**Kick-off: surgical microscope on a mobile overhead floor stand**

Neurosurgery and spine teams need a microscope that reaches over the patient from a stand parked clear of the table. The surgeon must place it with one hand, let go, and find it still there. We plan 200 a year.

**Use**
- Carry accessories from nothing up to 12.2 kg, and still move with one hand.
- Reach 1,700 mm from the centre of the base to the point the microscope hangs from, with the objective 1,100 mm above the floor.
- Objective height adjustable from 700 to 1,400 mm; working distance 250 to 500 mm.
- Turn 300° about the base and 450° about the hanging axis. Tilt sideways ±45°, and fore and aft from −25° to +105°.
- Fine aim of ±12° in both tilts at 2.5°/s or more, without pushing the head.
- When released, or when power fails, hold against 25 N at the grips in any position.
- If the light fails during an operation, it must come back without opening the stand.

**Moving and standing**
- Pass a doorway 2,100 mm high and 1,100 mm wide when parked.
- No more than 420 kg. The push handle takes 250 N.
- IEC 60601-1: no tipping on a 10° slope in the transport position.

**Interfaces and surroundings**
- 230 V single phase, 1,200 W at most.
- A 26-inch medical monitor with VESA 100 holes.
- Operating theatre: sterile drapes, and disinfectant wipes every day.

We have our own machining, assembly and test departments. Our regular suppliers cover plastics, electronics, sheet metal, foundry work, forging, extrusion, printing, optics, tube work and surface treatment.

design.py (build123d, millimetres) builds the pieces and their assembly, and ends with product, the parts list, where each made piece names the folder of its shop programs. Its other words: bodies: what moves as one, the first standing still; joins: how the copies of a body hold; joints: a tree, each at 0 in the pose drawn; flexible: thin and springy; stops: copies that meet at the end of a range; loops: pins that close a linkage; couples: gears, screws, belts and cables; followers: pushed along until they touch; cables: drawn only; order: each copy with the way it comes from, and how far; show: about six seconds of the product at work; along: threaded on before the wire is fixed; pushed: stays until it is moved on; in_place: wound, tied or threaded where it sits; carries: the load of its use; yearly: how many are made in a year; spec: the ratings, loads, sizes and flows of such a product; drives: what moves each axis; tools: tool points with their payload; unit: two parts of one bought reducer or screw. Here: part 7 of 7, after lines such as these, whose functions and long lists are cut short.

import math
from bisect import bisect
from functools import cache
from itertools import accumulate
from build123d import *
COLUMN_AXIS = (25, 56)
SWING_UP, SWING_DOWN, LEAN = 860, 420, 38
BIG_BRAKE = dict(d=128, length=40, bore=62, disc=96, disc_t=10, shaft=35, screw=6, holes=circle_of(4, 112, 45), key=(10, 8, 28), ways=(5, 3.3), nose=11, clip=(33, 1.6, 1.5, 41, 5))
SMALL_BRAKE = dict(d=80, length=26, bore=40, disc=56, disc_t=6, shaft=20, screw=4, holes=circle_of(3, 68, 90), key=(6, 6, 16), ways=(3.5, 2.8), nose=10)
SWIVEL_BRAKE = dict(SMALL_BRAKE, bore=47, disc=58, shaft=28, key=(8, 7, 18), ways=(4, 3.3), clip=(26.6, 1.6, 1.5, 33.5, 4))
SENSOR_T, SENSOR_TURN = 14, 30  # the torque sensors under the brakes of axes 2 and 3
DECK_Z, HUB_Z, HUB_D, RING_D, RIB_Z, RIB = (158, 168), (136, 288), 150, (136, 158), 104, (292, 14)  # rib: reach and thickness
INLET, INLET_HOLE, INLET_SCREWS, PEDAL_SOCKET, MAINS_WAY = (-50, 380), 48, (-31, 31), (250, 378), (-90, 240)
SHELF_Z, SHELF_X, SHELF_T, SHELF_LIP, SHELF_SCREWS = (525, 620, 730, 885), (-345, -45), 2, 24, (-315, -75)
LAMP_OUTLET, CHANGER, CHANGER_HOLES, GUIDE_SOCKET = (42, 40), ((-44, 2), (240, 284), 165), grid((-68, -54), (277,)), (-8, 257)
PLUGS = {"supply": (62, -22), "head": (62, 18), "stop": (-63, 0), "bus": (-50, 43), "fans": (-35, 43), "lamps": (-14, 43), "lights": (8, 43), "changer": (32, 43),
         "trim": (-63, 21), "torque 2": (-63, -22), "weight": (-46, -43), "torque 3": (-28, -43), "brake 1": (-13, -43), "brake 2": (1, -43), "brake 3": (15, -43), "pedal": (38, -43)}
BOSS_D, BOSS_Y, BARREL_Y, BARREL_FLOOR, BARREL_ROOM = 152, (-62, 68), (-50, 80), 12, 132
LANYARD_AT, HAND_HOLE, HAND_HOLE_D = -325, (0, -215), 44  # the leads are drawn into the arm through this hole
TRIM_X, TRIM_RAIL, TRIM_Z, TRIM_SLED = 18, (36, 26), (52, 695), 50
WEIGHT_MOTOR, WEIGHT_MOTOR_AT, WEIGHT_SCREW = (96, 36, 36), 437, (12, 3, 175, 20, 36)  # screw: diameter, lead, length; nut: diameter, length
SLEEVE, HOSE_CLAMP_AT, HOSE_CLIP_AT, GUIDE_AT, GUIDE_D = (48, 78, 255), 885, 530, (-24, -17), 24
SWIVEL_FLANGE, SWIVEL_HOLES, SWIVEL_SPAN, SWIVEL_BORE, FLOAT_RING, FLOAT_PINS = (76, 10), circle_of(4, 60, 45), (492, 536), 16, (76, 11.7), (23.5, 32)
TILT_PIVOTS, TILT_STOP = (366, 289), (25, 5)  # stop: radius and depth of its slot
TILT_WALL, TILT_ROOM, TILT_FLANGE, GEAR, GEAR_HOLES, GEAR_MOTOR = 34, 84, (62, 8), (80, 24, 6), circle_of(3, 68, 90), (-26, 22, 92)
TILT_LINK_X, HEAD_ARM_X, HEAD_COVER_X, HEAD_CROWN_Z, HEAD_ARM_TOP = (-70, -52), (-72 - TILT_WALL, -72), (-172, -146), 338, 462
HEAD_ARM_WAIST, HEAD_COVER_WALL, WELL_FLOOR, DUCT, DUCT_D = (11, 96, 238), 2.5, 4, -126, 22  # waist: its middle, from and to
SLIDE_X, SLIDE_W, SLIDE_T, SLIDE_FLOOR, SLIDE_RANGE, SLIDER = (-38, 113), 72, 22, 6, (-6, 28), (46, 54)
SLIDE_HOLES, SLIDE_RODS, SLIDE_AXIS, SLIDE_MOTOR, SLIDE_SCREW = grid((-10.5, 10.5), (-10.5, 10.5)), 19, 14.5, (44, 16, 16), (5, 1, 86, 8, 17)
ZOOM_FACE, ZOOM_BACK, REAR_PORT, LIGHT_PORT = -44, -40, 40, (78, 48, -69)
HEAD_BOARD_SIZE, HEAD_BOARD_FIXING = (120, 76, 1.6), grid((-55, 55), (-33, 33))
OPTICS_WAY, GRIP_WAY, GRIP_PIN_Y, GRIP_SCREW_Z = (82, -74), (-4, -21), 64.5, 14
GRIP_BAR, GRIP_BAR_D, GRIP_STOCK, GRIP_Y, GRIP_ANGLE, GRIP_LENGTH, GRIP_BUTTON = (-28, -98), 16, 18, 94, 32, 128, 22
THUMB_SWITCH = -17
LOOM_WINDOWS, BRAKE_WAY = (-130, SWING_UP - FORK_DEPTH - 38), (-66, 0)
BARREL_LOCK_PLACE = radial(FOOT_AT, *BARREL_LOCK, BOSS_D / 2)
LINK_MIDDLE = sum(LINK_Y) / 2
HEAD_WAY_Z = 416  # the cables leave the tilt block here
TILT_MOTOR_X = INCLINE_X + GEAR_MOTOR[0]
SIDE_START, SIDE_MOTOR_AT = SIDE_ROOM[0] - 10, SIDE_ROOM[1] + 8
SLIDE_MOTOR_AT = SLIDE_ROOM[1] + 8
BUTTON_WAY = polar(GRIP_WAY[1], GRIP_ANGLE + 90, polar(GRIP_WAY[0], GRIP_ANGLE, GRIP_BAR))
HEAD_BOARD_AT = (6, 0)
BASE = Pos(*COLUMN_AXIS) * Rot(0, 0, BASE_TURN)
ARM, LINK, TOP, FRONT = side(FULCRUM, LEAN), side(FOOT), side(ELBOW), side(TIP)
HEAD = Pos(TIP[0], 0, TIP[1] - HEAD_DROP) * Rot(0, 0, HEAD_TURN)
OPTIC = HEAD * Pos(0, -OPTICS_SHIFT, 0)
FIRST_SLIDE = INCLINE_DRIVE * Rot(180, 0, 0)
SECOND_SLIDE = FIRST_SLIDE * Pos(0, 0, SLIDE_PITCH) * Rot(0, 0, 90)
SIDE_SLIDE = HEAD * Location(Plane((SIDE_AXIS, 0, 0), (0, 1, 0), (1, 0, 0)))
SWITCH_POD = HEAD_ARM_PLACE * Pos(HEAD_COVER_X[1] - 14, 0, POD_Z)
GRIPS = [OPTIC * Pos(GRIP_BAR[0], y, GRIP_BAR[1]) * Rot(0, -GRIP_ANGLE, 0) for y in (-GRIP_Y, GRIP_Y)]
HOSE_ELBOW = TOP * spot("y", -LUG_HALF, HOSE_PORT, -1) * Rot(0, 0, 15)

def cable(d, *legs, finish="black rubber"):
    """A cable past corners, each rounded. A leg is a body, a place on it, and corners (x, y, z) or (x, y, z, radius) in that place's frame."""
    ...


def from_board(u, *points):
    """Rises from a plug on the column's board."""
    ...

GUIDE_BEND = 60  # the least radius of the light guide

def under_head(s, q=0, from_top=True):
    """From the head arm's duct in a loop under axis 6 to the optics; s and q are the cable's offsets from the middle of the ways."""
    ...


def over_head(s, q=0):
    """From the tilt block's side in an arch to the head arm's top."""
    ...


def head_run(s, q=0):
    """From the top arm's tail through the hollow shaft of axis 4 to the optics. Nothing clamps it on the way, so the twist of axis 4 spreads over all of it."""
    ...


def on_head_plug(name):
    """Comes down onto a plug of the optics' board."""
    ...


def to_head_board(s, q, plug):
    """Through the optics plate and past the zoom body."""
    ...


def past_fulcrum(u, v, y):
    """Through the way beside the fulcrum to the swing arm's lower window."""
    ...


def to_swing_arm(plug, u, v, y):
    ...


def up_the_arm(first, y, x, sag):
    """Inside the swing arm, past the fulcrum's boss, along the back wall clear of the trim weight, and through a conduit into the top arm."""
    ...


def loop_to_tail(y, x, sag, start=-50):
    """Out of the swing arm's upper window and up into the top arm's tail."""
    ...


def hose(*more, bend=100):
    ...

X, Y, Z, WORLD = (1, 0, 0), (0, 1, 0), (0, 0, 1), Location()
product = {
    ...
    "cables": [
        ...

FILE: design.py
        cable(4, from_board(PLUGS["brake 1"], (-215, 296, 936), (-215, 296, 490), (MAINS_WAY[0] - 5, 235, 480), (MAINS_WAY[0] - 5, 235, 370), (COLUMN_AXIS[0] - 110, COLUMN_AXIS[1], 353), (*COLUMN_AXIS, 353), (*COLUMN_AXIS, 280)),
              ("base", BASE, (0, 0, 64), (56, 0, 64), (56, 0, HUB_Z[0] - BIG_BRAKE["length"]))),
        # The brakes and torque sensors of axes 2 and 3, and the motors of both weights. The main weight's lead crosses to the lower link in a hanging loop, which has slack for the whole range
        cable(4, *to_swing_arm("brake 3", -7, -3, 10), ("swing arm", ARM, (-8, 10, -133), (0, 32, -280), (0, 32, BIG_BRAKE["d"] / 2 - SWING_DOWN))),
        cable(4, *to_swing_arm("brake 2", -2, -7, -14), ("swing arm", ARM, (-30, -14, -137), (-51, -6, -50), (-51, -6, -2), (BRAKE_WAY[0], -24, -2), (BRAKE_WAY[0], BOSS_Y[0] - SENSOR_T - 8, -2))),
        cable(4, *to_swing_arm("weight", 4, -7, 2), ("swing arm", ARM, (-76, 2, -270, 40)),
              ("lower link", LINK, (-105, -5, -55, 30), (-175, -38, -55, 30), (-175, -42, 40), (-224, -42, 40), (-224, -80, 40), (-300, -80, 36), (80 - WEIGHT_MOTOR_AT, -78, 0), (80 - WEIGHT_MOTOR_AT, LINK_MIDDLE + WEIGHT_MOTOR[2] / 2, 0))),
        cable(3, *to_swing_arm("torque 3", 0, 0, 6), ("swing arm", ARM, (-16, 6, -130), (-7, 20, -280), (-7, 20, BIG_BRAKE["d"] / 2 - 0.4 - SWING_DOWN))),
        cable(3, *to_swing_arm("torque 2", -4, 3, -10), ("swing arm", ARM, (-34, -10, -127), (-48, -11, -50), (-48, -11, 2), (BRAKE_WAY[0] + 0.5, -28, 2), (BRAKE_WAY[0] + 0.5, BOSS_Y[0] - 7, 2))),
        cable(4, *to_swing_arm("trim", -3, 7.5, 15), ("swing arm", ARM, (-30, 15, -122), (-54, 24, -40), (-54, 24, 30), (-30, 24, 47), (10, 24, 47), (22, 24, TRIM_Z[0]))),
        # The head loom (drive rail, brake rail, release core and bus) and the video lead, each in its conduit at the elbow
        cable(5, *to_swing_arm("head", 7, 1, -4), *up_the_arm(-4, 8, -104, 135), *head_run(-1.8, -7),
              ("optics", OPTIC, (OPTICS_WAY[0] + 1.8, -56, OPTICS_WAY[1] - 7), (HEAD_BOARD_AT[0], -56, -84), (HEAD_BOARD_AT[0], -56, -HEAD_BOARD_SIZE[0] / 2))),
        cable(3, ("column", WORLD, (-110, 270, 820), (-110, 296, 820), (-110, 296, 955), (-110, 189.5, 963)), *past_fulcrum(4.5, 7, -9), *up_the_arm(-9, -8, -146, 170), *head_run(-6, 3)[:-1],
              ("optics", OPTIC, (88, 215, -187, GUIDE_BEND), (88, 84, -80, 30), (88, 84, 120, 30), (10, 84, 164), (10, 39, 164))),
        cable(14, *loop_to_tail(8, -104, 135)), cable(14, *loop_to_tail(-8, -146, 170)),
        cable(3, ("optics", OPTIC, (24, 39, 164), (24, 79, 164), (83, 79, 120, 30), (83, 79, -40), (88, 79, -71), (88, 30, -71), (90, 30, -40), (78, 30, -40))),
        # Back from the optics' board to the fine tilt drives, with their brakes, to the brake of axis 4 and to the button on the head arm
        cable(3, ("carrier", HEAD, (-8, -12, TILT_PIVOTS[0] + 38.2), (-8, -12, HEAD_WAY_Z + 10)), *over_head(3, -6), *under_head(3, -6), to_head_board(3, -6, "carrier")),
        cable(3, ("carrier", HEAD, (-10, -24, TILT_PIVOTS[0] + 32), (-10, -24, 452), (-34, 0, 452), (-34, 0, SWIVEL_SPAN[0] - SWIVEL_BRAKE["length"]))),
        cable(3, ("carrier", HEAD, (-2, -20, TILT_PIVOTS[0] + 34.6), (-2, -20, 426)), ("tilt wheel", HEAD, (27, 0, 426), (27, 0, TILT_PIVOTS[0] + SMALL_BRAKE["d"] / 2))),
        cable(3, ("yoke", OPTIC, (TILT_MOTOR_X, 174, -GEAR_MOTOR[2]), (TILT_MOTOR_X, 174, -170, 25)), ("optics", OPTIC, (87.5, 130, -170, 25), (87.5, 130, -79.5, 25)), to_head_board(-5.5, -5.5, "incline")),
        cable(3, ("yoke", OPTIC, (TILT_MOTOR_X, 185, -70), (TILT_MOTOR_X, 205, -70)), ("incline wheel", OPTIC, (TILT_MOTOR_X, 205, -30.4))),
        cable(3, ("head arm", SWITCH_POD, (-4, 0, 3), (-4, 0, -8), (DUCT - HEAD_COVER_X[1] + 12, 0, -8)), *under_head(-7.5, -2, False), to_head_board(-7.5, -2, "pod")),
        # The balance slides, the grips and the lens
        cable(3, ("cradle", FIRST_SLIDE, (SLIDE_MOTOR_AT + SLIDE_MOTOR[0], 0, 15), (SLIDE_X[1] + 25, 0, 15)), ("optics", OPTIC, (158, 90, -68), (87, 88, -66)), to_head_board(-5, 8, "slide A")),
        cable(3, ("cross slide", SECOND_SLIDE, (SLIDE_MOTOR_AT + SLIDE_MOTOR[0], 0, 15), (SLIDE_X[1] + 25, 0, 15)), ("optics", OPTIC, (74, 86, SLIDE_X[1] + 25), (74, 86, -66), (91, 86, -72)), to_head_board(-9, 2, "slide B")),
        cable(3, ("side slide", SIDE_SLIDE, (SIDE_MOTOR_AT + SLIDE_MOTOR[0], 0, 0), (SIDE_MOTOR_AT + SLIDE_MOTOR[0] + 20, 0, 0), (SIDE_MOTOR_AT + SLIDE_MOTOR[0] + 20, -110, 0, 40), (150, -180, 0, 40)),
              ("optics", OPTIC, (76, 140, -180, 25), (76, 130, -81, 25)), to_head_board(6, -7, "slide C")),
        *[cable(3, ("optics", place, (GRIP_BUTTON - 15, 0, -40), (GRIP_WAY[0], 0, -40), (GRIP_WAY[0], 0, GRIP_WAY[1])),
                ("optics", OPTIC, (BUTTON_WAY[0], y, BUTTON_WAY[1]), (-14, -63, -80), *on_head_plug(name))) for place, y, name in zip(GRIPS, (-50, -44), ("near grip", "far grip"))],
        # Each thumb switch's common, and the cores of its four contacts, join the grip's lead at the button
        *[cable(d, ("optics", place, (THUMB_SWITCH + 6, 0, z), (GRIP_BUTTON - 15, 0, z))) for place in GRIPS for d, z in ((2, -37), (3, -43))],
        cable(3, ("optics", OPTIC, (-30, ZOOM_FACE, 68), (-30, -62, 68, 9), *on_head_plug("lens"))),
        # Light guide: from the lamp changer up the rear rod, through the hose and the top arm to the illuminator
        cable(6, ("column", WORLD, (*GUIDE_SOCKET, SHELF_Z[0] + CHANGER[2] + 14), (*GUIDE_SOCKET, 790, GUIDE_BEND), (GUIDE_SOCKET[0], 205, 940, GUIDE_BEND), (76, 190, 1059, GUIDE_BEND), (76, 32, 1059, GUIDE_BEND)),
              *hose((50, -30, 300, GUIDE_BEND), (*GUIDE_AT, 400, GUIDE_BEND), bend=80), ("top arm", HOSE_ELBOW, (-13, 0, 25, GUIDE_BEND), (22, 0, -35, GUIDE_BEND)), *head_run(4, 5), ("optics", OPTIC, LIGHT_PORT),
              finish="dark grey rubber"),
        cable(36, *hose(), ("top arm", HOSE_ELBOW, (-22, 0, 25))),
        # The lift lock's lanyard goes once round the swing arm
        cable(2, ("swing arm", ARM * BARREL_LOCK_PLACE, (0, 7.5, 12)),
              ("swing arm", ARM, (64, -10, LANYARD_AT), *[(x, y, LANYARD_AT, 16) for x, y in ((64, 46.5), (-64, 46.5), (-64, -46.5), (64, -46.5))], (64, -24, LANYARD_AT)),
              ("swing arm", ARM * BARREL_LOCK_PLACE, (-4, 6.5, 12)), finish="steel"),
    ],
    "order": [
        {"put": ["Base-1"]},
        {"put": ["Castor plate-1", "Castor fork-1", "Castor wheel-1"], "from": [0, 0, -1], "travel": 160},
        {"put": ["Castor plate-2", "Castor fork-2", "Castor wheel-2"], "from": [0, 0, -1], "travel": 160},
        {"put": ["Castor plate-3", "Castor fork-3", "Castor wheel-3"], "from": [0, 0, -1], "travel": 160},
        {"put": ["Castor plate-4", "Castor fork-4", "Castor wheel-4"], "from": [0, 0, -1], "travel": 160},
        {"put": ["Button screw M8x16-1", "Button screw M8x16-2", "Button screw M8x16-3", "Button screw M8x16-4", "Button screw M8x16-5", "Button screw M8x16-6", "Button screw M8x16-7", "Button screw M8x16-8", "Button screw M8x16-9", "Button screw M8x16-10", "Button screw M8x16-11", "Button screw M8x16-12", "Button screw M8x16-13", "Button screw M8x16-14", "Button screw M8x16-15", "Button screw M8x16-16"], "from": [0, 0, -1], "travel": 21},
        {"group": "shell", "steps": [
            {"put": ["Base shell-1"]},
            {"put": ["Bumper-1", "Bumper-2", "Bumper-3", "Bumper-4"], "from": [0, 0, 1], "travel": 160},
        ]},
        {"put": ["@shell"], "from": [0, 0, 1], "travel": 260},
        {"put": ["Button screw M5x12-1", "Button screw M5x12-2", "Button screw M5x12-3", "Button screw M5x12-4"], "from": [0, 0, 1], "travel": 17},
        {"put": ["Bearing 32010 outer-1", "Bearing 32010 inner-1"], "from": [0, 0, 1], "travel": 30},
        {"put": ["Shaft seal-1"], "from": [0, 0, 1], "travel": 15},
        {"group": "turntable", "steps": [
            {"put": ["Plinth-1"]},
            {"put": ["Dowel 12x24-1", "Dowel 12x24-2"], "from": [0, 0, 1], "travel": 20},
            {"put": ["Column frame-1"], "from": [0, 0, 1], "travel": 30},
            {"put": ["Cap screw M10x70-1", "Cap screw M10x70-2", "Cap screw M10x70-3", "Cap screw M10x70-4"], "from": [0, 0, -1], "travel": 75},
            {"put": ["Spindle-1"], "from": [0, 0, -1], "travel": 20},
            {"put": ["Countersunk screw M8x30-1", "Countersunk screw M8x30-2", "Countersunk screw M8x30-3", "Countersunk screw M8x30-4", "Countersunk screw M8x30-5", "Countersunk screw M8x30-6"], "from": [0, 0, -1], "travel": 35},
            {"put": ["Dowel 10x24-1"], "from": [0, 0, -1], "travel": 30},
            {"put": ["Mains inlet-1"], "from": [0, 0.9997, 0.0262], "travel": 50},
            {"put": ["Button screw M4x10-1", "Button screw M4x10-2"], "from": [0, 0.9997, 0.0262], "travel": 15},
            {"put": ["Pedal socket-1"], "from": [0.9169, 0.3983, 0.0262], "travel": 30},
            {"put": ["Panel nut 20-1"], "from": [-0.9169, -0.3983, -0.0262], "travel": 20},
            {"put": ["Earth lug-1", "Earth lug-2"], "from": [0, 0, 1], "travel": 10},
            {"put": ["Button screw M4x8-1", "Button screw M4x8-2"], "from": [0, 0, 1], "travel": 13},
            {"put": ["Grommet-1"], "from": [0, 0, 1], "travel": 15},
            {"put": ["Grommet-2"], "from": [0, -1, 0], "travel": 15},
            {"put": ["Inlet boot-1"], "from": [0, -0.9997, -0.0262], "travel": 40},
            {"group": "floor", "steps": [
                {"put": ["Plinth floor-1"]},
                {"put": ["Clinch nut M6-1", "Clinch nut M6-2"], "from": [0, 0, -1], "travel": 6},
                {"put": ["Weight disc-3"], "from": [0, 0, 1], "travel": 20},
                {"put": ["Countersunk screw M6x20-5", "Countersunk screw M6x20-6"], "from": [0, 0, 1], "travel": 25},
                {"put": ["Weight disc-4"], "from": [0, 0, 1], "travel": 20},
                {"put": ["Countersunk screw M6x20-7", "Countersunk screw M6x20-8"], "from": [0, 0, 1], "travel": 25},
                {"put": ["Weight disc-5"], "from": [0, 0, 1], "travel": 20},
                {"put": ["Countersunk screw M6x20-9", "Countersunk screw M6x20-10"], "from": [0, 0, 1], "travel": 25},
                {"put": ["Weight disc-6"], "from": [0, 0, 1], "travel": 20},
                {"put": ["Countersunk screw M6x20-11", "Countersunk screw M6x20-12"], "from": [0, 0, 1], "travel": 25},
                {"put": ["Weight disc-7"], "from": [0, 0, 1], "travel": 20},
                {"put": ["Countersunk screw M6x20-13", "Countersunk screw M6x20-14"], "from": [0, 0, 1], "travel": 25},
            ]},
            {"put": ["@floor"], "from": [0, 0, -1], "travel": 250},
            {"put": ["Button screw M5x12-16", "Button screw M5x12-17", "Button screw M5x12-18", "Button screw M5x12-19", "Button screw M5x12-20", "Button screw M5x12-21", "Button screw M5x12-22", "Button screw M5x12-23"], "from": [0, 0, -1], "travel": 17},
            {"put": ["Store cover-1"], "from": [-0.9997, 0, 0.0262], "travel": 20},
            {"put": ["Button screw M4x8-39", "Button screw M4x8-40"], "from": [-0.9997, 0, 0.0262], "travel": 13},
        ]},
        {"put": ["@turntable"], "from": [0, 0, 1], "travel": 240},
        {"put": ["Bearing 32010 outer-2", "Bearing 32010 inner-2"], "from": [0, 0, -1], "travel": 100},
        {"put": ["Shaft seal-2"], "from": [0, 0, -1], "travel": 100},
        {"put": ["Seal sleeve-1"], "from": [0, 0, -1], "travel": 100},
        {"put": ["Locknut KM10-1"], "from": [0, 0, -1], "travel": 75},
        {"put": ["Main key-1"], "from": [1, 0, 0], "travel": 12},
        {"put": ["Main brake-1", "Main brake hub-1"], "from": [0, 0, -1], "travel": 70},
        {"put": ["Main circlip-1"], "in_place": "opened"},
        {"put": ["Cap screw M6x50-1", "Cap screw M6x50-2", "Cap screw M6x50-3", "Cap screw M6x50-4"], "from": [0, 0, -1], "travel": 55},
        {"put": ["Floor lock-1", "Floor lock crank-1", "Floor lock pad-1"], "from": [0, 0, -1], "travel": 110},
        {"put": ["Floor lock-2", "Floor lock crank-2", "Floor lock pad-2"], "from": [0, 0, -1], "travel": 110},
        {"put": ["Button screw M8x20-1", "Button screw M8x20-2", "Button screw M8x20-3", "Button screw M8x20-4"], "from": [0, 0, -1], "travel": 25},
        {"put": ["Pedal shaft-1"], "from": [-0.891, 0.454, 0], "travel": 480},
        {"put": ["Pedal-1"], "from": [-0.891, 0.454, 0], "travel": 45},
        {"put": ["Set screw M6x10-1", "Set screw M6x10-2", "Set screw M6x10-3"], "from": [0.227, 0.4455, -0.866], "travel": 12},
        {"group": "shelf 4", "steps": [
            {"put": ["Shelf-4"]},
            {"put": ["Standoff-1", "Standoff-2", "Standoff-3", "Standoff-4"], "from": [0, 0, -1], "travel": 12},
            {"put": ["Power supply-1"], "from": [0, 0, 1], "travel": 20},
            {"put": ["Button screw M4x8-27", "Button screw M4x8-28", "Button screw M4x8-29", "Button screw M4x8-30"], "from": [0, 0, -1], "travel": 13},
            {"put": ["Drive board-1"], "from": [0, 0, 1], "travel": 70},
            {"put": ["Button screw M3x6-1", "Button screw M3x6-2", "Button screw M3x6-3", "Button screw M3x6-4"], "from": [0, 0, 1], "travel": 11},
        ]},
        {"put": ["@shelf 4"], "from": [0, 1, 0], "travel": 200},
        {"put": ["Cap screw M5x14-8", "Cap screw M5x14-12"], "from": [0, 1, 0], "travel": 20},
        {"put": ["Stay-1", "Stay-2", "Stay-3", "Stay-4"], "from": [0, 1, 0], "travel": 190},
        {"put": ["Cap screw M8x40-1", "Cap screw M8x40-2", "Cap screw M8x40-3", "Cap screw M8x40-4"], "from": [0, -1, 0], "travel": 65},
        {"put": ["Post block-1"], "from": [0, 1, 0], "travel": 190},
        {"put": ["Cap screw M8x60-1", "Cap screw M8x60-2", "Cap screw M8x60-3", "Cap screw M8x60-4"], "from": [0, 1, 0], "travel": 65},
        {"put": ["Cable clamp-1"], "from": [0, 1, 0], "travel": 30},
        {"put": ["Button screw M4x10-3"], "from": [0, 1, 0], "travel": 35},
        {"put": ["Drip roof-1"], "from": [0, 1, 0], "travel": 150},
        {"put": ["Button screw M4x10-34", "Button screw M4x10-35"], "from": [0, 0, -1], "travel": 15},
        {"put": ["Door switch-1"], "from": [1, 0, 0], "travel": 30},
        {"put": ["Button screw M4x20-3", "Button screw M4x20-4"], "from": [0.9997, 0.0262, 0], "travel": 25},
        {"group": "wrap", "steps": [
            {"put": ["Column wrap-1"]},
            {"put": ["Clinch nut-5", "Clinch nut-6", "Clinch nut-7"], "from": [-1, 0, 0], "travel": 5},
            {"put": ["Lamp light-1", "Lamp light-2"], "from": [1, 0, 0], "travel": 20},
            {"put": ["Panel nut 8-1", "Panel nut 8-2"], "from": [-1, 0, 0], "travel": 16},
            {"put": ["Button screw M4x10-4"], "from": [-1, 0, 0], "travel": 15},
            {"put": ["Earth lug-3"], "from": [1, 0, 0], "travel": 12},
            {"put": ["Nut M4-1"], "from": [1, 0, 0], "travel": 12},
        ]},
        {"put": ["@wrap"], "from": [0, -1, 0], "travel": 220},
        {"put": ["Button screw M4x10-5", "Button screw M4x10-6", "Button screw M4x10-7", "Button screw M4x10-8"], "from": [0, -1, 0], "travel": 15},
        {"put": ["Exhaust fan-1", "Exhaust fan-2"], "from": [0, 1, 0], "travel": 170},
        {"put": ["Button screw M4x10-26", "Button screw M4x10-27", "Button screw M4x10-28", "Button screw M4x10-29", "Button screw M4x10-30", "Button screw M4x10-31", "Button screw M4x10-32", "Button screw M4x10-33"], "from": [-1, 0, 0], "travel": 15},
        {"group": "door", "steps": [
            {"put": ["Lamp door-1"]},
            {"put": ["Standoff-5", "Standoff-6"], "from": [1, 0, 0], "travel": 12},
            {"put": ["Door earth lug-1"], "from": [-1, 0, 0], "travel": 6},
            {"put": ["Button screw M3x6-5"], "from": [-1, 0, 0], "travel": 11},
        ]},
        {"put": ["@door"], "from": [1, 0, 0], "travel": 30},
        {"put": ["Button screw M4x8-35", "Button screw M4x8-36"], "from": [1, 0, 0], "travel": 13},
        {"put": ["Door knob-1"], "from": [1, 0, 0], "travel": 15},
        {"put": ["Hood side-1"], "from": [0, -1, 0], "travel": 60},
        {"put": ["Button screw M5x12-5", "Button screw M5x12-6", "Button screw M5x12-7", "Button screw M5x12-8"], "from": [0, -1, 0], "travel": 17},
        {"put": ["Fulcrum shaft-1"], "from": [0, -1, 0], "travel": 20},
        {"put": ["Cap screw M8x75-1", "Cap screw M8x75-2", "Cap screw M8x75-3", "Cap screw M8x75-4", "Cap screw M8x75-5", "Cap screw M8x75-6"], "from": [0, 1, 0], "travel": 80},
        {"put": ["Dowel 10x24-3"], "from": [0, -1, 0], "travel": 30},
        {"group": "hood", "steps": [
            {"put": ["Hood-1"]},
            {"put": ["Touch pod-1"], "from": [0, 0.9063, 0.4226], "travel": 20},
            {"put": ["Tapping screw 3.5x9.5-1", "Tapping screw 3.5x9.5-2", "Tapping screw 3.5x9.5-3", "Tapping screw 3.5x9.5-4"], "from": [0, -0.9063, -0.4226], "travel": 14.5},
            {"put": ["Touch panel-1"], "from": [0, 0.9063, 0.4226], "travel": 30},
            {"put": ["Hood seal-1"], "from": [0, 0, 1], "travel": 15},
            {"put": ["Stop button-1"], "from": [-0.9986, 0.0523, 0], "travel": 35},
            {"put": ["Panel nut 22-1"], "from": [0.9986, -0.0523, 0], "travel": 30},
        ]},
        {"put": ["@hood"], "from": [0, 1, 0], "travel": 240},
        {"put": ["Button screw M5x12-9", "Button screw M5x12-10", "Button screw M5x12-11", "Button screw M5x12-12"], "from": [0, 1, 0], "travel": 17},
        {"put": ["Service cover-1"], "from": [-0.9986, 0.0523, 0], "travel": 10},
        {"put": ["Tapping screw 3.5x9.5-5", "Tapping screw 3.5x9.5-6", "Tapping screw 3.5x9.5-7", "Tapping screw 3.5x9.5-8"], "from": [-0.9986, 0.0523, 0], "travel": 14.5},
        {"put": ["Front bar spacer-1"], "from": [1, 0, 0], "travel": 60},
        {"put": ["Rear bar spacer-1"], "from": [-1, 0, 0], "travel": 60},
        {"group": "bar", "steps": [
            {"put": ["Push bar-1"]},
            {"put": ["Bar block-1"], "from": [0, -1, 0], "travel": 25},
            {"put": ["Bar block-2"], "from": [1, 0, 0], "travel": 25},
        ]},
        {"put": ["@bar"], "from": [0, 0, 1], "travel": 300},
        {"put": ["Cap screw M8x90-1"], "from": [1, 0, 0], "travel": 95},
        {"put": ["Cap screw M8x45-1"], "from": [0, -1, 0], "travel": 50},
        {"put": ["Bar sleeve-1"], "from": [-1, 0, 0], "travel": 35},
        {"put": ["Washer M8-1"], "from": [-1, 0, 0], "travel": 10},
        {"put": ["Cap screw M8x130-1"], "from": [-1, 0, 0], "travel": 135},
        {"group": "shelf 3", "steps": [
            {"put": ["Shelf-3"]},
            {"put": ["Clinch nut-3", "Clinch nut-4"], "from": [0, -1, 0], "travel": 5},
            {"put": ["Computer-1"], "from": [0, 0, 1], "travel": 20},
            {"put": ["Button screw M4x8-23", "Button screw M4x8-24", "Button screw M4x8-25", "Button screw M4x8-26"], "from": [0, 0, -1], "travel": 13},
        ]},
        {"put": ["@shelf 3"], "path": [[0, 3, 0], [0, 0, -72], [0, 200, 0]]},
        {"put": ["Cap screw M5x14-7", "Cap screw M5x14-11"], "from": [0, 1, 0], "travel": 20},
        {"group": "shelf 2", "steps": [
            {"put": ["Shelf-2"]},
            {"put": ["Xenon lamp-2"], "from": [0, 0, 1], "travel": 20},
            {"put": ["Lamp fan-2"], "from": [0, 0, 1], "travel": 80},
            {"put": ["Lamp supply-2"], "from": [0, 0, 1], "travel": 80},
            {"put": ["Button screw M4x8-13", "Button screw M4x8-14", "Button screw M4x8-15", "Button screw M4x8-16", "Button screw M4x8-17", "Button screw M4x8-18", "Button screw M4x8-19", "Button screw M4x8-20", "Button screw M4x8-21", "Button screw M4x8-22"], "from": [0, 0, -1], "travel": 13},
        ]},
        {"put": ["@shelf 2"], "from": [0, 1, 0], "travel": 200},
        {"put": ["Cap screw M5x14-6", "Cap screw M5x14-10"], "from": [0, 1, 0], "travel": 20},
        {"group": "shelf 1", "steps": [
            {"put": ["Shelf-1"]},
            {"put": ["Clinch nut-1", "Clinch nut-2"], "from": [0, -1, 0], "travel": 5},
            {"put": ["Xenon lamp-1"], "from": [0, 0, 1], "travel": 20},
            {"put": ["Lamp fan-1"], "from": [0, 0, 1], "travel": 80},
            {"put": ["Lamp supply-1"], "from": [0, 0, 1], "travel": 80},
            {"put": ["Button screw M4x8-3", "Button screw M4x8-4", "Button screw M4x8-5", "Button screw M4x8-6", "Button screw M4x8-7", "Button screw M4x8-8", "Button screw M4x8-9", "Button screw M4x8-10", "Button screw M4x8-11", "Button screw M4x8-12"], "from": [0, 0, -1], "travel": 13},
            {"put": ["Lamp changer-1"], "from": [0, 0, 1], "travel": 20},
            {"put": ["Button screw M4x8-37", "Button screw M4x8-38"], "from": [0, 0, -1], "travel": 13},
        ]},
        {"put": ["@shelf 1"], "from": [0, 1, 0], "travel": 200},
        {"put": ["Cap screw M5x14-5", "Cap screw M5x14-9"], "from": [0, 1, 0], "travel": 20},
        {"group": "panel", "steps": [
            {"put": ["Column panel-1"]},
            {"put": ["Video socket-1"], "from": [0, 1, 0], "travel": 20},
            {"put": ["Panel nut 12-1"], "from": [0, -1, 0], "travel": 14},
            {"put": ["Button screw M4x10-9"], "from": [0, 1, 0], "travel": 15},
            {"put": ["Earth lug-4"], "from": [0, -1, 0], "travel": 12},
            {"put": ["Nut M4-2"], "from": [0, -1, 0], "travel": 12},
        ]},
        {"put": ["@panel"], "from": [0, 1, 0], "travel": 40},
        {"put": ["Button screw M4x8-31", "Button screw M4x8-32", "Button screw M4x8-33", "Button screw M4x8-34"], "from": [0, 1, 0], "travel": 13},
        {"put": ["Arm swivel-1", "Arm swivel stem-1"], "from": [0, 0, 1], "travel": 60},
        {"put": ["Dowel 5x14-1"], "from": [0, 0, 1], "travel": 20},
        {"put": ["Set screw M6x20-1"], "from": [-1, 0, 0], "travel": 90},
        {"group": "anchor rod", "steps": [
            {"put": ["Anchor rod-1"]},
            {"put": ["Rod plug-1"], "from": [0.6157, 0, -0.788], "travel": 30},
            {"put": ["Rod plug-2"], "from": [-0.6157, 0, 0.788], "travel": 30},
            {"put": ["Thin nut M10-1"], "from": [0.6157, 0, -0.788], "travel": 10},
            {"put": ["Thin nut M10-2"], "from": [-0.6157, 0, 0.788], "travel": 10},
            {"put": ["Rod eye-1", "Rod ball-1"], "from": [0.6157, 0, -0.788], "travel": 35},
            {"put": ["Rod eye-2", "Rod ball-2"], "from": [-0.6157, 0, 0.788], "travel": 35},
        ]},
        {"put": ["@anchor rod"], "from": [0, -1, 0], "travel": 60},
        {"put": ["Button screw M10x30-1"], "from": [0, -1, 0], "travel": 35},
        {"group": "swing arm", "steps": [
            {"put": ["Swing arm-1"]},
            {"group": "trim", "steps": [
                {"put": ["Trim axis-1", "Trim sled-1"]},
                {"put": ["Trim weight-1"], "from": [0, -1, 0], "travel": 40},
                {"put": ["Cap screw M6x35-5", "Cap screw M6x35-6"], "from": [0, -1, 0], "travel": 45},
            ]},
            {"put": ["@trim"], "path": [[0, -9.5, 0], [-517.16, 0, 661.93]]},
            {"put": ["Button screw M5x12-13", "Button screw M5x12-14", "Button screw M5x12-15"], "from": [0, 1, 0], "travel": 17},
            {"put": ["Bearing 6008 outer-1", "Bearing 6008 inner-1"], "from": [0, 1, 0], "travel": 30},
            {"put": ["Fulcrum spacer-1"], "from": [0, -1, 0], "travel": 125},
            {"put": ["Bearing 6008 outer-2", "Bearing 6008 inner-2"], "from": [0, -1, 0], "travel": 30},
            {"put": ["Bearing 6008 outer-3", "Bearing 6008 inner-3"], "from": [0, -1, 0], "travel": 30},
            {"put": ["Lock collar-1"], "from": [0, 1, 0], "travel": 115},
            {"put": ["Bearing 6008 outer-4", "Bearing 6008 inner-4"], "from": [0, 1, 0], "travel": 90},
            {"put": ["Arm plug-1"], "from": [0, -1, 0], "travel": 15},
            {"put": ["Lock block-1"], "from": [0, 1, 0], "travel": 60},
            {"put": ["Cap screw M5x30-1", "Cap screw M5x30-2"], "from": [0, 1, 0], "travel": 55},
            {"put": ["Swing lock-1"], "from": [0.6157, 0, -0.788], "travel": 45},
            {"group": "lower link", "steps": [
                {"put": ["Lower link-1"]},
                {"group": "weight drive", "steps": [
                    {"put": ["Carriage-1"]},
                    {"put": ["Weight nut-1", "Weight screw-1", "Weight motor-1"], "from": [1, 0, 0], "travel": 200},
                ]},
                {"put": ["@weight drive"], "from": [0, 1, 0], "travel": 60},
                {"put": ["Cap screw M5x16-1", "Cap screw M5x16-2", "Cap screw M5x16-3", "Cap screw M5x16-4"], "from": [0, 1, 0], "travel": 40},
                {"put": ["Rod stud-1"], "from": [0, 1, 0], "travel": 20},
                {"put": ["Foot shaft-1"], "from": [0, 1, 0], "travel": 20},
                {"put": ["Cap screw M8x50-1", "Cap screw M8x50-2", "Cap screw M8x50-3", "Cap screw M8x50-4", "Cap screw M8x50-5", "Cap screw M8x50-6", "Cap screw M8x50-7", "Cap screw M8x50-8", "Cap screw M8x50-9", "Cap screw M8x50-10"], "from": [0, -1, 0], "travel": 55},
                {"put": ["Foot weight-1"], "from": [0, 1, 0], "travel": 190},
                {"put": ["Cap screw M8x50-15", "Cap screw M8x50-16", "Cap screw M8x50-17"], "from": [0, -1, 0], "travel": 60},
                {"put": ["Dowel 10x24-2"], "from": [0, 1, 0], "travel": 30},
                {"put": ["Drum-1"], "from": [0, -1, 0], "travel": 20},
                {"put": ["Inner drum-1"], "from": [0, 1, 0], "travel": 20},
                {"put": ["Countersunk screw M10x100-1", "Countersunk screw M10x100-2", "Countersunk screw M10x100-3", "Countersunk screw M10x100-4"], "from": [0, 1, 0], "travel": 105},
                {"put": ["Drum cover-1"], "from": [0, 1, 0], "travel": 10},
                {"put": ["Weight disc-1"], "from": [0, -1, 0], "travel": 20},
                {"put": ["Countersunk screw M6x20-1", "Countersunk screw M6x20-2"], "from": [0, -1, 0], "travel": 25},
                {"put": ["Weight disc-2"], "from": [0, -1, 0], "travel": 20},
                {"put": ["Countersunk screw M6x20-3", "Countersunk screw M6x20-4"], "from": [0, -1, 0], "travel": 25},
                {"put": ["Drum cap-1"], "from": [0, -1, 0], "travel": 20},
                {"put": ["Countersunk screw M6x30-1", "Countersunk screw M6x30-2"], "from": [0, -1, 0], "travel": 35},
                {"put": ["Drum face-1"], "from": [0, -1, 0], "travel": 10},
            ]},
            {"put": ["@lower link"], "from": [0, -1, 0], "travel": 180},
            {"put": ["Dowel 10x45-1"], "from": [0.4067, 0, 0.9135], "travel": 110},
            {"put": ["Locknut KM8-1"], "from": [0, 1, 0], "travel": 70},
            {"put": ["Main key-2"], "from": [1, 0, 0], "travel": 12},
            {"put": ["Torque sensor-1"], "from": [0, 1, 0], "travel": 80},
            {"put": ["Cap screw M6x20-1", "Cap screw M6x20-2", "Cap screw M6x20-3", "Cap screw M6x20-4"], "from": [0, 1, 0], "travel": 28},
            {"put": ["Main brake-2", "Main brake hub-2"], "from": [0, 1, 0], "travel": 70},
            {"put": ["Main circlip-2"], "in_place": "opened"},
            {"put": ["Cap screw M6x50-5", "Cap screw M6x50-6", "Cap screw M6x50-7", "Cap screw M6x50-8"], "from": [0, 1, 0], "travel": 55},
            {"put": ["Barrel cap-1"], "from": [0, 1, 0], "travel": 20},
            {"put": ["Tapping screw 3.5x16-1"], "from": [-0.8829, 0, -0.4695], "travel": 21},
            {"put": ["Tapping screw 3.5x16-2"], "from": [0.848, 0, -0.5299], "travel": 21},
            {"put": ["Lift lock-1"], "from": [0.4067, 0, 0.9135], "travel": 60},
            {"put": ["Link cover-1"], "from": [0, -1, 0], "travel": 110},
            {"put": ["Button screw M4x10-10", "Button screw M4x10-11"], "from": [0, -1, 0], "travel": 30},
        ]},
        {"put": ["@swing arm"], "from": [0, -1, 0], "travel": 220},
        {"put": ["Locknut KM8-2"], "from": [0, -1, 0], "travel": 60},
        {"put": ["Main key-3"], "from": [1, 0, 0], "travel": 12},
        {"put": ["Torque sensor-2"], "from": [0, -1, 0], "travel": 80},
        {"put": ["Cap screw M6x20-5", "Cap screw M6x20-6", "Cap screw M6x20-7", "Cap screw M6x20-8"], "from": [0, -1, 0], "travel": 28},
        {"put": ["Main brake-3", "Main brake hub-3"], "from": [0, -1, 0], "travel": 70},
        {"put": ["Main circlip-3"], "in_place": "opened"},
        {"put": ["Cap screw M6x50-9", "Cap screw M6x50-10", "Cap screw M6x50-11", "Cap screw M6x50-12"], "from": [0, -1, 0], "travel": 55},
        {"put": ["Fulcrum cap-1"], "from": [0, -1, 0], "travel": 70},
        {"put": ["Button screw M4x16-1"], "from": [-0.788, 0, -0.6157], "travel": 21},
        {"put": ["Button screw M4x16-2"], "from": [0.6157, 0, -0.788], "travel": 21},

        {"group": "rear rod", "steps": [
            {"put": ["Rear rod-1"]},
            {"put": ["Rear plug-1"], "from": [0.6157, 0, -0.788], "travel": 30},
            {"put": ["Rear plug-2"], "from": [-0.6157, 0, 0.788], "travel": 30},
            {"put": ["Rod ferrule-1"], "from": [0.6157, 0, -0.788], "travel": 300},
            {"put": ["Rod sleeve-1"], "from": [0.6157, 0, -0.788], "travel": 260},
            {"put": ["Hose clip-1"], "from": [-0.6157, 0, 0.788], "travel": 760},
            {"put": ["Hose clamp-1"], "from": [-0.6157, 0, 0.788], "travel": 450},
            {"put": ["Guide tube-1"], "from": [-0.6157, 0, 0.788], "travel": 450},
            {"put": ["Guide bush-1"], "from": [0.6157, 0, -0.788], "travel": 15},
            {"put": ["Guide bush-2"], "from": [-0.6157, 0, 0.788], "travel": 50},
            {"put": ["Button screw M4x20-1", "Button screw M4x20-2"], "from": [0.788, 0, 0.6157], "travel": 25},
            {"put": ["Nut M4-3", "Nut M4-4"], "from": [-0.788, 0, -0.6157], "travel": 6},
            {"put": ["Thin nut M16-1"], "from": [0.6157, 0, -0.788], "travel": 10},
            {"put": ["Thin nut M16-2"], "from": [-0.6157, 0, 0.788], "travel": 10},
            {"put": ["Rear eye-1", "Rear ball-1"], "from": [0.6157, 0, -0.788], "travel": 35},
            {"put": ["Rear eye-2", "Rear ball-2"], "from": [-0.6157, 0, 0.788], "travel": 35},
        ]},
        {"put": ["@rear rod"], "path": [[0, 24, 0], [-60, 0, 0], [0, -24, 0], [-862, 0, 1103]]},
        {"put": ["End washer-4"], "from": [0, 1, 0], "travel": 10},
        {"put": ["Button screw M8x12-2"], "from": [0, 1, 0], "travel": 17},
        {"group": "top arm", "steps": [
            {"put": ["Top arm-1"]},
            {"put": ["Bearing 6005 outer-1", "Bearing 6005 inner-1"], "from": [0, -1, 0], "travel": 30},
            {"put": ["Tip spacer-2"], "from": [0, 1, 0], "travel": 60},
            {"put": ["Bearing 6005 outer-2", "Bearing 6005 inner-2"], "from": [0, 1, 0], "travel": 30},
            {"put": ["Bearing 6005 outer-3", "Bearing 6005 inner-3"], "from": [0, -1, 0], "travel": 30},
            {"put": ["Tip spacer-1"], "from": [0, 1, 0], "travel": 60},
            {"put": ["Bearing 6005 outer-4", "Bearing 6005 inner-4"], "from": [0, 1, 0], "travel": 30},
            {"put": ["Hose elbow-1"], "from": [0, -1, 0], "travel": 15},
            {"put": ["Dowel 12x24-3"], "from": [0, -1, 0], "travel": 20},
        ]},
        {"put": ["@top arm"], "from": [0, 0, 1], "travel": 160},
        {"put": ["Tail pin-1"], "from": [0, -1, 0], "travel": 55},
        {"put": ["End washer-3"], "from": [0, 1, 0], "travel": 10},
        {"put": ["Button screw M8x12-1"], "from": [0, 1, 0], "travel": 17},
        {"put": ["Pivot spacer-1"], "from": [0, -1, 0], "travel": 25},
        {"put": ["Pivot spacer-2"], "from": [0, 1, 0], "travel": 25},
        {"put": ["Bearing 6005 outer-5", "Bearing 6005 inner-5"], "from": [0, -1, 0], "travel": 30},
        {"put": ["Bearing 6005 outer-6", "Bearing 6005 inner-6"], "from": [0, 1, 0], "travel": 30},
        {"put": ["Crank leg-1"], "from": [0, 0, 1], "travel": 120},
        {"put": ["Button screw M10x30-2"], "from": [0, 1, 0], "travel": 35},
        {"group": "crank", "steps": [
            {"put": ["Crank shaft-1"]},
            {"put": ["Crank-1"], "from": [0, -1, 0], "travel": 30},
            {"put": ["Dowel 8x50-1"], "from": [1, 0, 0], "travel": 70},
        ]},
        {"put": ["@crank"], "from": [0, -1, 0], "travel": 150},
        {"put": ["Dowel 8x50-2"], "from": [1, 0, 0], "travel": 60},
        {"put": ["Tip pin-1"], "from": [0, 1, 0], "travel": 100},
        {"group": "head", "steps": [
            {"group": "carrier", "steps": [
                {"put": ["Head hub-1"]},
                {"put": ["Bearing 6906 outer-1", "Bearing 6906 inner-1"], "from": [0, 0, 1], "travel": 30},
                {"put": ["Swivel spacer-1"], "from": [0, 0, -1], "travel": 90},
                {"put": ["Bearing 6906 outer-2", "Bearing 6906 inner-2"], "from": [0, 0, -1], "travel": 70},
                {"put": ["Dowel 5x18-1"], "from": [0, 0, 1], "travel": 30},
                {"put": ["Stop ring-1"], "from": [0, 0, 1], "travel": 20},
                {"put": ["Swivel shaft-1"], "from": [0, 0, 1], "travel": 110},
                {"put": ["Dowel 5x20-1"], "from": [0, 0, 1], "travel": 25},
                {"put": ["Locknut KM6-1"], "from": [0, 0, -1], "travel": 60},
                {"put": ["Swivel key-1"], "from": [0.9962, -0.0872, 0], "travel": 8},
                {"put": ["Swivel brake-1", "Swivel brake hub-1"], "from": [0, 0, -1], "travel": 60},
                {"put": ["Head circlip-1"], "in_place": "opened"},
                {"put": ["Cap screw M4x35-1", "Cap screw M4x35-2", "Cap screw M4x35-3"], "from": [0, 0, -1], "travel": 65},
            ]},
            {"put": ["@carrier"]},
            {"group": "tilt block", "steps": [
                {"put": ["Tilt block-1"]},
                {"put": ["Bearing 6904 outer-1", "Bearing 6904 inner-1"], "from": [-0.9962, 0.0872, 0], "travel": 15},
                {"put": ["Tilt spacer-3"], "from": [0.9962, -0.0872, 0], "travel": 100},
                {"put": ["Bearing 6904 outer-2", "Bearing 6904 inner-2"], "from": [0.9962, -0.0872, 0], "travel": 100},
                {"put": ["Link pin-1"], "from": [0.9962, -0.0872, 0], "travel": 120},
                {"put": ["Bearing 6904 outer-3", "Bearing 6904 inner-3"], "from": [-0.9962, 0.0872, 0], "travel": 15},
                {"put": ["Tilt spacer-1"], "from": [0.9962, -0.0872, 0], "travel": 100},
                {"put": ["Bearing 6904 outer-4", "Bearing 6904 inner-4"], "from": [0.9962, -0.0872, 0], "travel": 100},
                {"put": ["Tilt gearmotor-1", "Tilt gearmotor output-1"], "from": [0.9962, -0.0872, 0], "travel": 100},
                {"put": ["Cap screw M4x35-4", "Cap screw M4x35-5", "Cap screw M4x35-6"], "from": [-0.9962, 0.0872, 0], "travel": 35},
                {"put": ["Tilt shaft-1"], "from": [-0.9962, 0.0872, 0], "travel": 100},
                {"put": ["Dowel 5x14-3"], "from": [-0.9962, 0.0872, 0], "travel": 20},
                {"put": ["Dowel 5x10-1", "Dowel 5x10-2"], "from": [-0.9962, 0.0872, 0], "travel": 15},
                {"put": ["Tilt sleeve-1"], "from": [0.9962, -0.0872, 0], "travel": 100},
                {"put": ["Head key-1"], "from": [-0.0872, -0.9962, 0], "travel": 8},
                {"put": ["Head brake-1", "Head brake hub-1"], "from": [0.9962, -0.0872, 0], "travel": 70},
                {"put": ["Cap screw M4x30-1", "Cap screw M4x30-2", "Cap screw M4x30-3"], "from": [0.9962, -0.0872, 0], "travel": 60},
                {"put": ["End washer-1"], "from": [0.9962, -0.0872, 0], "travel": 40},
                {"put": ["Button screw M8x16-17"], "from": [0.9962, -0.0872, 0], "travel": 45},
                {"put": ["Lower tilt link-1"], "from": [-0.9962, 0.0872, 0], "travel": 25},
                {"put": ["Upper tilt link-1"], "from": [-0.9962, 0.0872, 0], "travel": 25},
                {"put": ["Cap screw M4x12-1", "Cap screw M4x12-2", "Cap screw M4x12-3", "Cap screw M4x12-4"], "from": [-0.9962, 0.0872, 0], "travel": 25},
                {"put": ["Tilt cover-1"], "from": [0.9962, -0.0872, 0], "travel": 15},
                {"put": ["Button screw M3x8-1", "Button screw M3x8-2", "Button screw M3x8-3", "Button screw M3x8-4"], "from": [0.9962, -0.0872, 0], "travel": 13},
                {"put": ["Dowel 5x14-5", "Dowel 5x14-6"], "from": [0, 0, 1], "travel": 15},
            ]},
            {"put": ["@tilt block"], "from": [0, 0, -1], "travel": 30},
            {"put": ["Cap screw M6x70-1", "Cap screw M6x70-2", "Cap screw M6x70-3", "Cap screw M6x70-4"], "from": [0, 0, 1], "travel": 130},
            {"group": "head arm", "steps": [
                {"put": ["Head arm-1"]},
                {"put": ["Bearing 6904 outer-5", "Bearing 6904 inner-5"], "from": [0.9962, -0.0872, 0], "travel": 15},
                {"put": ["Tilt spacer-4"], "from": [-0.9962, 0.0872, 0], "travel": 60},
                {"put": ["Bearing 6904 outer-6", "Bearing 6904 inner-6"], "from": [-0.9962, 0.0872, 0], "travel": 45},
                {"put": ["Bearing 6904 outer-7", "Bearing 6904 inner-7"], "from": [0.9962, -0.0872, 0], "travel": 15},
                {"put": ["Tilt spacer-5"], "from": [-0.9962, 0.0872, 0], "travel": 60},
                {"put": ["Bearing 6904 outer-8", "Bearing 6904 inner-8"], "from": [-0.9962, 0.0872, 0], "travel": 45},
                {"put": ["Bearing 6904 outer-9", "Bearing 6904 inner-9"], "from": [0.9962, -0.0872, 0], "travel": 15},
                {"put": ["Tilt spacer-6"], "from": [-0.9962, 0.0872, 0], "travel": 60},
                {"put": ["Bearing 6904 outer-10", "Bearing 6904 inner-10"], "from": [-0.9962, 0.0872, 0], "travel": 45},
            ]},
            {"put": ["@head arm"], "from": [-0.9962, 0.0872, 0], "travel": 30},
            {"group": "optics", "steps": [
                {"put": ["Yoke-1"]},
                {"put": ["Plain bush-1", "Plain bush-2"], "from": [-0.0872, -0.9962, 0], "travel": 30},
                {"put": ["Plain bush-3", "Plain bush-4"], "from": [0.0872, 0.9962, 0], "travel": 30},
                {"put": ["Bearing 6904 outer-11", "Bearing 6904 inner-11"], "from": [-0.0872, -0.9962, 0], "travel": 15},
                {"put": ["Tilt spacer-2"], "from": [0.0872, 0.9962, 0], "travel": 100},
                {"put": ["Bearing 6904 outer-12", "Bearing 6904 inner-12"], "from": [0.0872, 0.9962, 0], "travel": 100},
                {"put": ["Tilt gearmotor-2", "Tilt gearmotor output-2"], "from": [0.0872, 0.9962, 0], "travel": 100},
                {"put": ["Cap screw M4x35-7", "Cap screw M4x35-8", "Cap screw M4x35-9"], "from": [-0.0872, -0.9962, 0], "travel": 35},
                {"put": ["Tilt shaft-2"], "from": [-0.0872, -0.9962, 0], "travel": 100},
                {"put": ["Dowel 5x14-4"], "from": [-0.0872, -0.9962, 0], "travel": 20},
                {"put": ["Dowel 5x10-3", "Dowel 5x10-4"], "from": [-0.0872, -0.9962, 0], "travel": 15},
                {"put": ["Tilt sleeve-2"], "from": [0.0872, 0.9962, 0], "travel": 100},
                {"put": ["Head key-2"], "from": [0.9962, -0.0872, 0], "travel": 8},
                {"put": ["Head brake-2", "Head brake hub-2"], "from": [0.0872, 0.9962, 0], "travel": 70},
                {"put": ["Cap screw M4x30-4", "Cap screw M4x30-5", "Cap screw M4x30-6"], "from": [0.0872, 0.9962, 0], "travel": 60},
                {"put": ["End washer-2"], "from": [0.0872, 0.9962, 0], "travel": 40},
                {"put": ["Button screw M8x16-18"], "from": [0.0872, 0.9962, 0], "travel": 45},
                {"put": ["Yoke cover-1"], "from": [0.0872, 0.9962, 0], "travel": 15},
                {"put": ["Button screw M3x8-5", "Button screw M3x8-6", "Button screw M3x8-7"], "from": [0.0872, 0.9962, 0], "travel": 13},
                {"put": ["Slide guard-1"], "from": [-0.9962, 0.0872, 0], "travel": 50},
                {"put": ["Button screw M3x8-14", "Button screw M3x8-15"], "from": [0, 0, 1], "travel": 13},
                {"put": ["Button screw M3x8-16", "Button screw M3x8-17"], "from": [0, 0, -1], "travel": 13},
                {"put": ["Slide nut-3", "Slide screw-3", "Slide motor-3"], "from": [0.0872, 0.9962, 0], "travel": 90},
                {"put": ["Side slide-1"], "from": [-0.9962, 0.0872, 0], "travel": 50},
                {"put": ["Button screw M3x8-12", "Button screw M3x8-13"], "from": [-0.9962, 0.0872, 0], "travel": 30},
                {"put": ["Guide shaft-1", "Guide shaft-2"], "from": [0.0872, 0.9962, 0], "travel": 140},
                {"put": ["Slide frame-1"], "from": [-0.0872, -0.9962, 0], "travel": 30},
                {"put": ["Button screw M4x10-12", "Button screw M4x10-13", "Button screw M4x10-14", "Button screw M4x10-15"], "from": [-0.0872, -0.9962, 0], "travel": 35},
                {"group": "slide drive 1", "steps": [
                    {"put": ["Slider-1"]},
                    {"put": ["Slide nut-1", "Slide screw-1", "Slide motor-1"], "from": [0.9962, -0.0872, 0], "travel": 90},
                ]},
                {"put": ["@slide drive 1"], "from": [-0.0872, -0.9962, 0], "travel": 30},
                {"put": ["Button screw M3x8-8", "Button screw M3x8-9"], "from": [0.0872, 0.9962, 0], "travel": 13},
                {"put": ["Dowel 8x100-1", "Dowel 8x100-2"], "from": [-0.9962, 0.0872, 0], "travel": 110},
                {"put": ["Dowel 5x10-5", "Dowel 5x10-6"], "from": [-0.0872, -0.9962, 0], "travel": 15},
                {"put": ["Slide frame-2"], "from": [-0.0872, -0.9962, 0], "travel": 30},
                {"put": ["Button screw M4x10-16", "Button screw M4x10-17", "Button screw M4x10-18", "Button screw M4x10-19"], "from": [-0.0872, -0.9962, 0], "travel": 35},
                {"group": "slide drive 2", "steps": [
                    {"put": ["Slider-2"]},
                    {"put": ["Slide nut-2", "Slide screw-2", "Slide motor-2"], "from": [0, 0, 1], "travel": 90},
                ]},
                {"put": ["@slide drive 2"], "from": [-0.0872, -0.9962, 0], "travel": 30},
                {"put": ["Button screw M3x8-10", "Button screw M3x8-11"], "from": [0.0872, 0.9962, 0], "travel": 13},
                {"put": ["Dowel 8x100-3", "Dowel 8x100-4"], "from": [0, 0, -1], "travel": 110},
                {"put": ["Dowel 5x10-7", "Dowel 5x10-8"], "from": [-0.0872, -0.9962, 0], "travel": 15},
                {"put": ["Optics plate-1"], "from": [-0.0872, -0.9962, 0], "travel": 20},
                {"put": ["Cap screw M4x16-1", "Cap screw M4x16-2", "Cap screw M4x16-3", "Cap screw M4x16-4"], "from": [-0.0872, -0.9962, 0], "travel": 25},
                {"put": ["Zoom unit-1"], "from": [-0.0872, -0.9962, 0], "travel": 20},
                {"put": ["Cap screw M5x14-1", "Cap screw M5x14-2", "Cap screw M5x14-3", "Cap screw M5x14-4"], "from": [0.0872, 0.9962, 0], "travel": 22},
                {"put": ["Board spacer-1", "Board spacer-2", "Board spacer-3", "Board spacer-4"], "from": [-0.0872, -0.9962, 0], "travel": 10},
                {"put": ["Optics board-1"], "from": [-0.0872, -0.9962, 0], "travel": 10},
                {"put": ["Button screw M3x12-1", "Button screw M3x12-2", "Button screw M3x12-3", "Button screw M3x12-4"], "from": [-0.0872, -0.9962, 0], "travel": 17},
                {"put": ["Grip bar-1"], "from": [-0.0872, -0.9962, 0], "travel": 60},
                {"put": ["Dowel 4x24-1"], "from": [-0.9962, 0.0872, 0], "travel": 40},
                {"put": ["Optics shell-1"], "from": [-0.0872, -0.9962, 0], "travel": 180},
                {"put": ["Button screw M4x10-20", "Button screw M4x10-21"], "from": [-0.0872, -0.9962, 0], "travel": 40},
                {"put": ["Objective-1"], "from": [0, 0, -1], "travel": 100},
                {"put": ["Camera-1"], "from": [0, 0, 1], "travel": 50},
                {"put": ["Binocular tube-1"], "from": [0.8796, -0.077, 0.4695], "travel": 40},
                {"put": ["Port cap-1"], "from": [-0.9962, 0.0872, 0], "travel": 30},
                {"put": ["Eyepiece-1", "Eyepiece-2"], "from": [0.9962, -0.0872, 0], "travel": 25},
                {"put": ["Zoom knob-1"], "from": [-0.0872, -0.9962, 0], "travel": 45},
                {"put": ["Near grip-1"], "from": [-0.0872, -0.9962, 0], "travel": 40},
                {"put": ["Far grip-1"], "from": [0.0872, 0.9962, 0], "travel": 40},
                {"put": ["Button screw M6x30-1", "Button screw M6x30-2"], "from": [-0.5279, 0.0462, 0.848], "travel": 32},
                {"put": ["Release button-1", "Release button-2"], "from": [0.8449, -0.0739, 0.5299], "travel": 25},
                {"put": ["Thumb switch-1", "Thumb switch-2"], "from": [-0.8449, 0.0739, -0.5299], "travel": 15},
            ]},
            {"put": ["@optics"], "from": [0.9962, -0.0872, 0], "travel": 200},
            {"put": ["Link pin-2", "Link pin-3", "Link pin-4"], "from": [-0.9962, 0.0872, 0], "travel": 80},
            {"put": ["Head arm cover-1"], "from": [-0.9962, 0.0872, 0], "travel": 20},
            {"put": ["Head arm crown-1"], "from": [-0.9962, 0.0872, 0], "travel": 20},
            {"put": ["Cap screw M4x14-1", "Cap screw M4x14-2", "Cap screw M4x14-3", "Cap screw M4x14-4", "Cap screw M4x14-5", "Cap screw M4x14-6", "Cap screw M4x14-7"], "from": [-0.9962, 0.0872, 0], "travel": 60},
            {"put": ["Switch pod-1"], "from": [-0.9962, 0.0872, 0], "travel": 20},
            {"put": ["Tapping screw 3.5x13-1", "Tapping screw 3.5x13-2"], "from": [-0.9962, 0.0872, 0], "travel": 70},
            {"put": ["Release button-3"], "from": [0, 0, 1], "travel": 20},
            {"group": "tilt rod", "steps": [
                {"put": ["Tilt rod-1"]},
                {"put": ["Thin nut M8-1"], "from": [0, 0, -1], "travel": 10},
                {"put": ["Thin nut M8-2"], "from": [0, 0, 1], "travel": 10},
                {"put": ["Small rod eye-1", "Small rod ball-1"], "from": [0, 0, -1], "travel": 30},
                {"put": ["Small rod eye-2", "Small rod ball-2"], "from": [0, 0, 1], "travel": 30},
            ]},
            {"put": ["@tilt rod"], "from": [-0.9962, 0.0872, 0], "travel": 30},
            {"put": ["Button screw M8x25-1", "Button screw M8x25-2"], "from": [-0.9962, 0.0872, 0], "travel": 30},
            {"group": "front link", "steps": [
                {"put": ["Head mount-1"]},
                {"put": ["Front link-1"], "from": [0, 0, 1], "travel": 20},
                {"put": ["Cap screw M8x50-11", "Cap screw M8x50-12", "Cap screw M8x50-13", "Cap screw M8x50-14"], "from": [0, 0, -1], "travel": 65},
            ]},
            {"put": ["@front link"], "from": [0, 0, 1], "travel": 30},
            {"put": ["Cap screw M6x35-1", "Cap screw M6x35-2", "Cap screw M6x35-3", "Cap screw M6x35-4"], "from": [0, 0, 1], "travel": 50},
        ]},
        {"put": ["@head"], "from": [0, -1, 0], "travel": 200},
        {"put": ["Cap screw M8x35-1"], "from": [0, -1, 0], "travel": 50},
        {"group": "top rod", "steps": [
            {"put": ["Top rod-1"]},
            {"put": ["Rod plug-3"], "from": [-1, 0, 0], "travel": 30},
            {"put": ["Rod plug-4"], "from": [1, 0, 0], "travel": 30},
            {"put": ["Thin nut M10-3"], "from": [-1, 0, 0], "travel": 10},
            {"put": ["Thin nut M10-4"], "from": [1, 0, 0], "travel": 10},
            {"put": ["Rod eye-3", "Rod ball-3"], "from": [-1, 0, 0], "travel": 35},
            {"put": ["Rod eye-4", "Rod ball-4"], "from": [1, 0, 0], "travel": 35},
        ]},
        {"put": ["@top rod"], "from": [0, 0, 1], "travel": 60},
        {"put": ["Cap screw M10x40-1", "Cap screw M10x40-2"], "from": [0, -1, 0], "travel": 55},
        {"put": ["Thin nut M10-5", "Thin nut M10-6"], "path": [[0, 7.8, 0], [0, 0, 70]]},
        {"put": ["Monitor arm-1"], "from": [0, 0, 1], "travel": 40},
        {"put": ["Mast swivel-1", "Mast swivel stem-1"], "from": [0, 0, 1], "travel": 30},
        {"put": ["Dowel 5x14-2"], "from": [0, 0, 1], "travel": 20},
        {"put": ["Set screw M6x20-2", "Set screw M6x20-3"], "from": [0, 1, 0], "travel": 35},
        {"put": ["Riser-1"], "from": [0, 0, 1], "travel": 30},
        {"put": ["Set screw M6x20-4"], "from": [0, 1, 0], "travel": 30},
        {"put": ["Monitor mast-1"], "from": [0, 0, 1], "travel": 20},
        {"put": ["Button screw M8x60-1", "Button screw M8x60-2"], "from": [0, 0, 1], "travel": 70},
        {"group": "monitor", "steps": [
            {"put": ["Monitor-1", "Monitor screen-1"]},
            {"put": ["Monitor guard-1", "Monitor guard-2", "Monitor guard-3", "Monitor guard-4"], "from": [0, 1, 0], "travel": 40},
            {"put": ["Monitor plate-1", "Monitor hinge-1"], "from": [0, -1, 0], "travel": 20},
            {"put": ["Button screw M4x10-22", "Button screw M4x10-23", "Button screw M4x10-24", "Button screw M4x10-25"], "from": [0, -1, 0], "travel": 15},
        ]},
        {"put": ["@monitor"], "from": [0, 1, 0], "travel": 60},
        {"put": ["Cap screw M6x40-1", "Cap screw M6x40-2"], "from": [0, -1, 0], "travel": 50},
    ],
    "show": [
        {"move": {"swing": 58, "elbow": -6, "column": -25, "fine tilt": 0}, "seconds": 1.8},
        {"move": {"head turn": 70, "weight": -20, "trim": 120, "monitor turn": -30, "balance C": 20}, "seconds": 1.1},
        {"move": {"incline": 55, "tilt": -25, "fine tilt": -3, "balance A": 10}, "seconds": 1.1},
        {"move": {"elbow": 16, "swing": 66, "tilt": 20, "incline": 0, "fine tilt": 5, "fine incline": 8, "column": 15}, "seconds": 1.2},
        {"move": {"swing": 0, "elbow": 0, "column": 0, "head turn": 0, "tilt": 0, "fine tilt": 0, "fine incline": 0, "weight": 0, "trim": 0, "monitor turn": 0, "balance A": 0, "balance C": 0}, "seconds": 1.8},
    ],
    "carries": [{"on": ["Zoom unit-1"], "newtons": 120}],
    "spec": {"grams": 383000, "size": [None, None, 1945], "volts": 230, "watts": 1200, "mates": [["Monitor plate-1", "VESA 100"]], "loads": [{"on": "Push bar-1", "newtons": 250, "way": [1, 0, 0]}]},
}
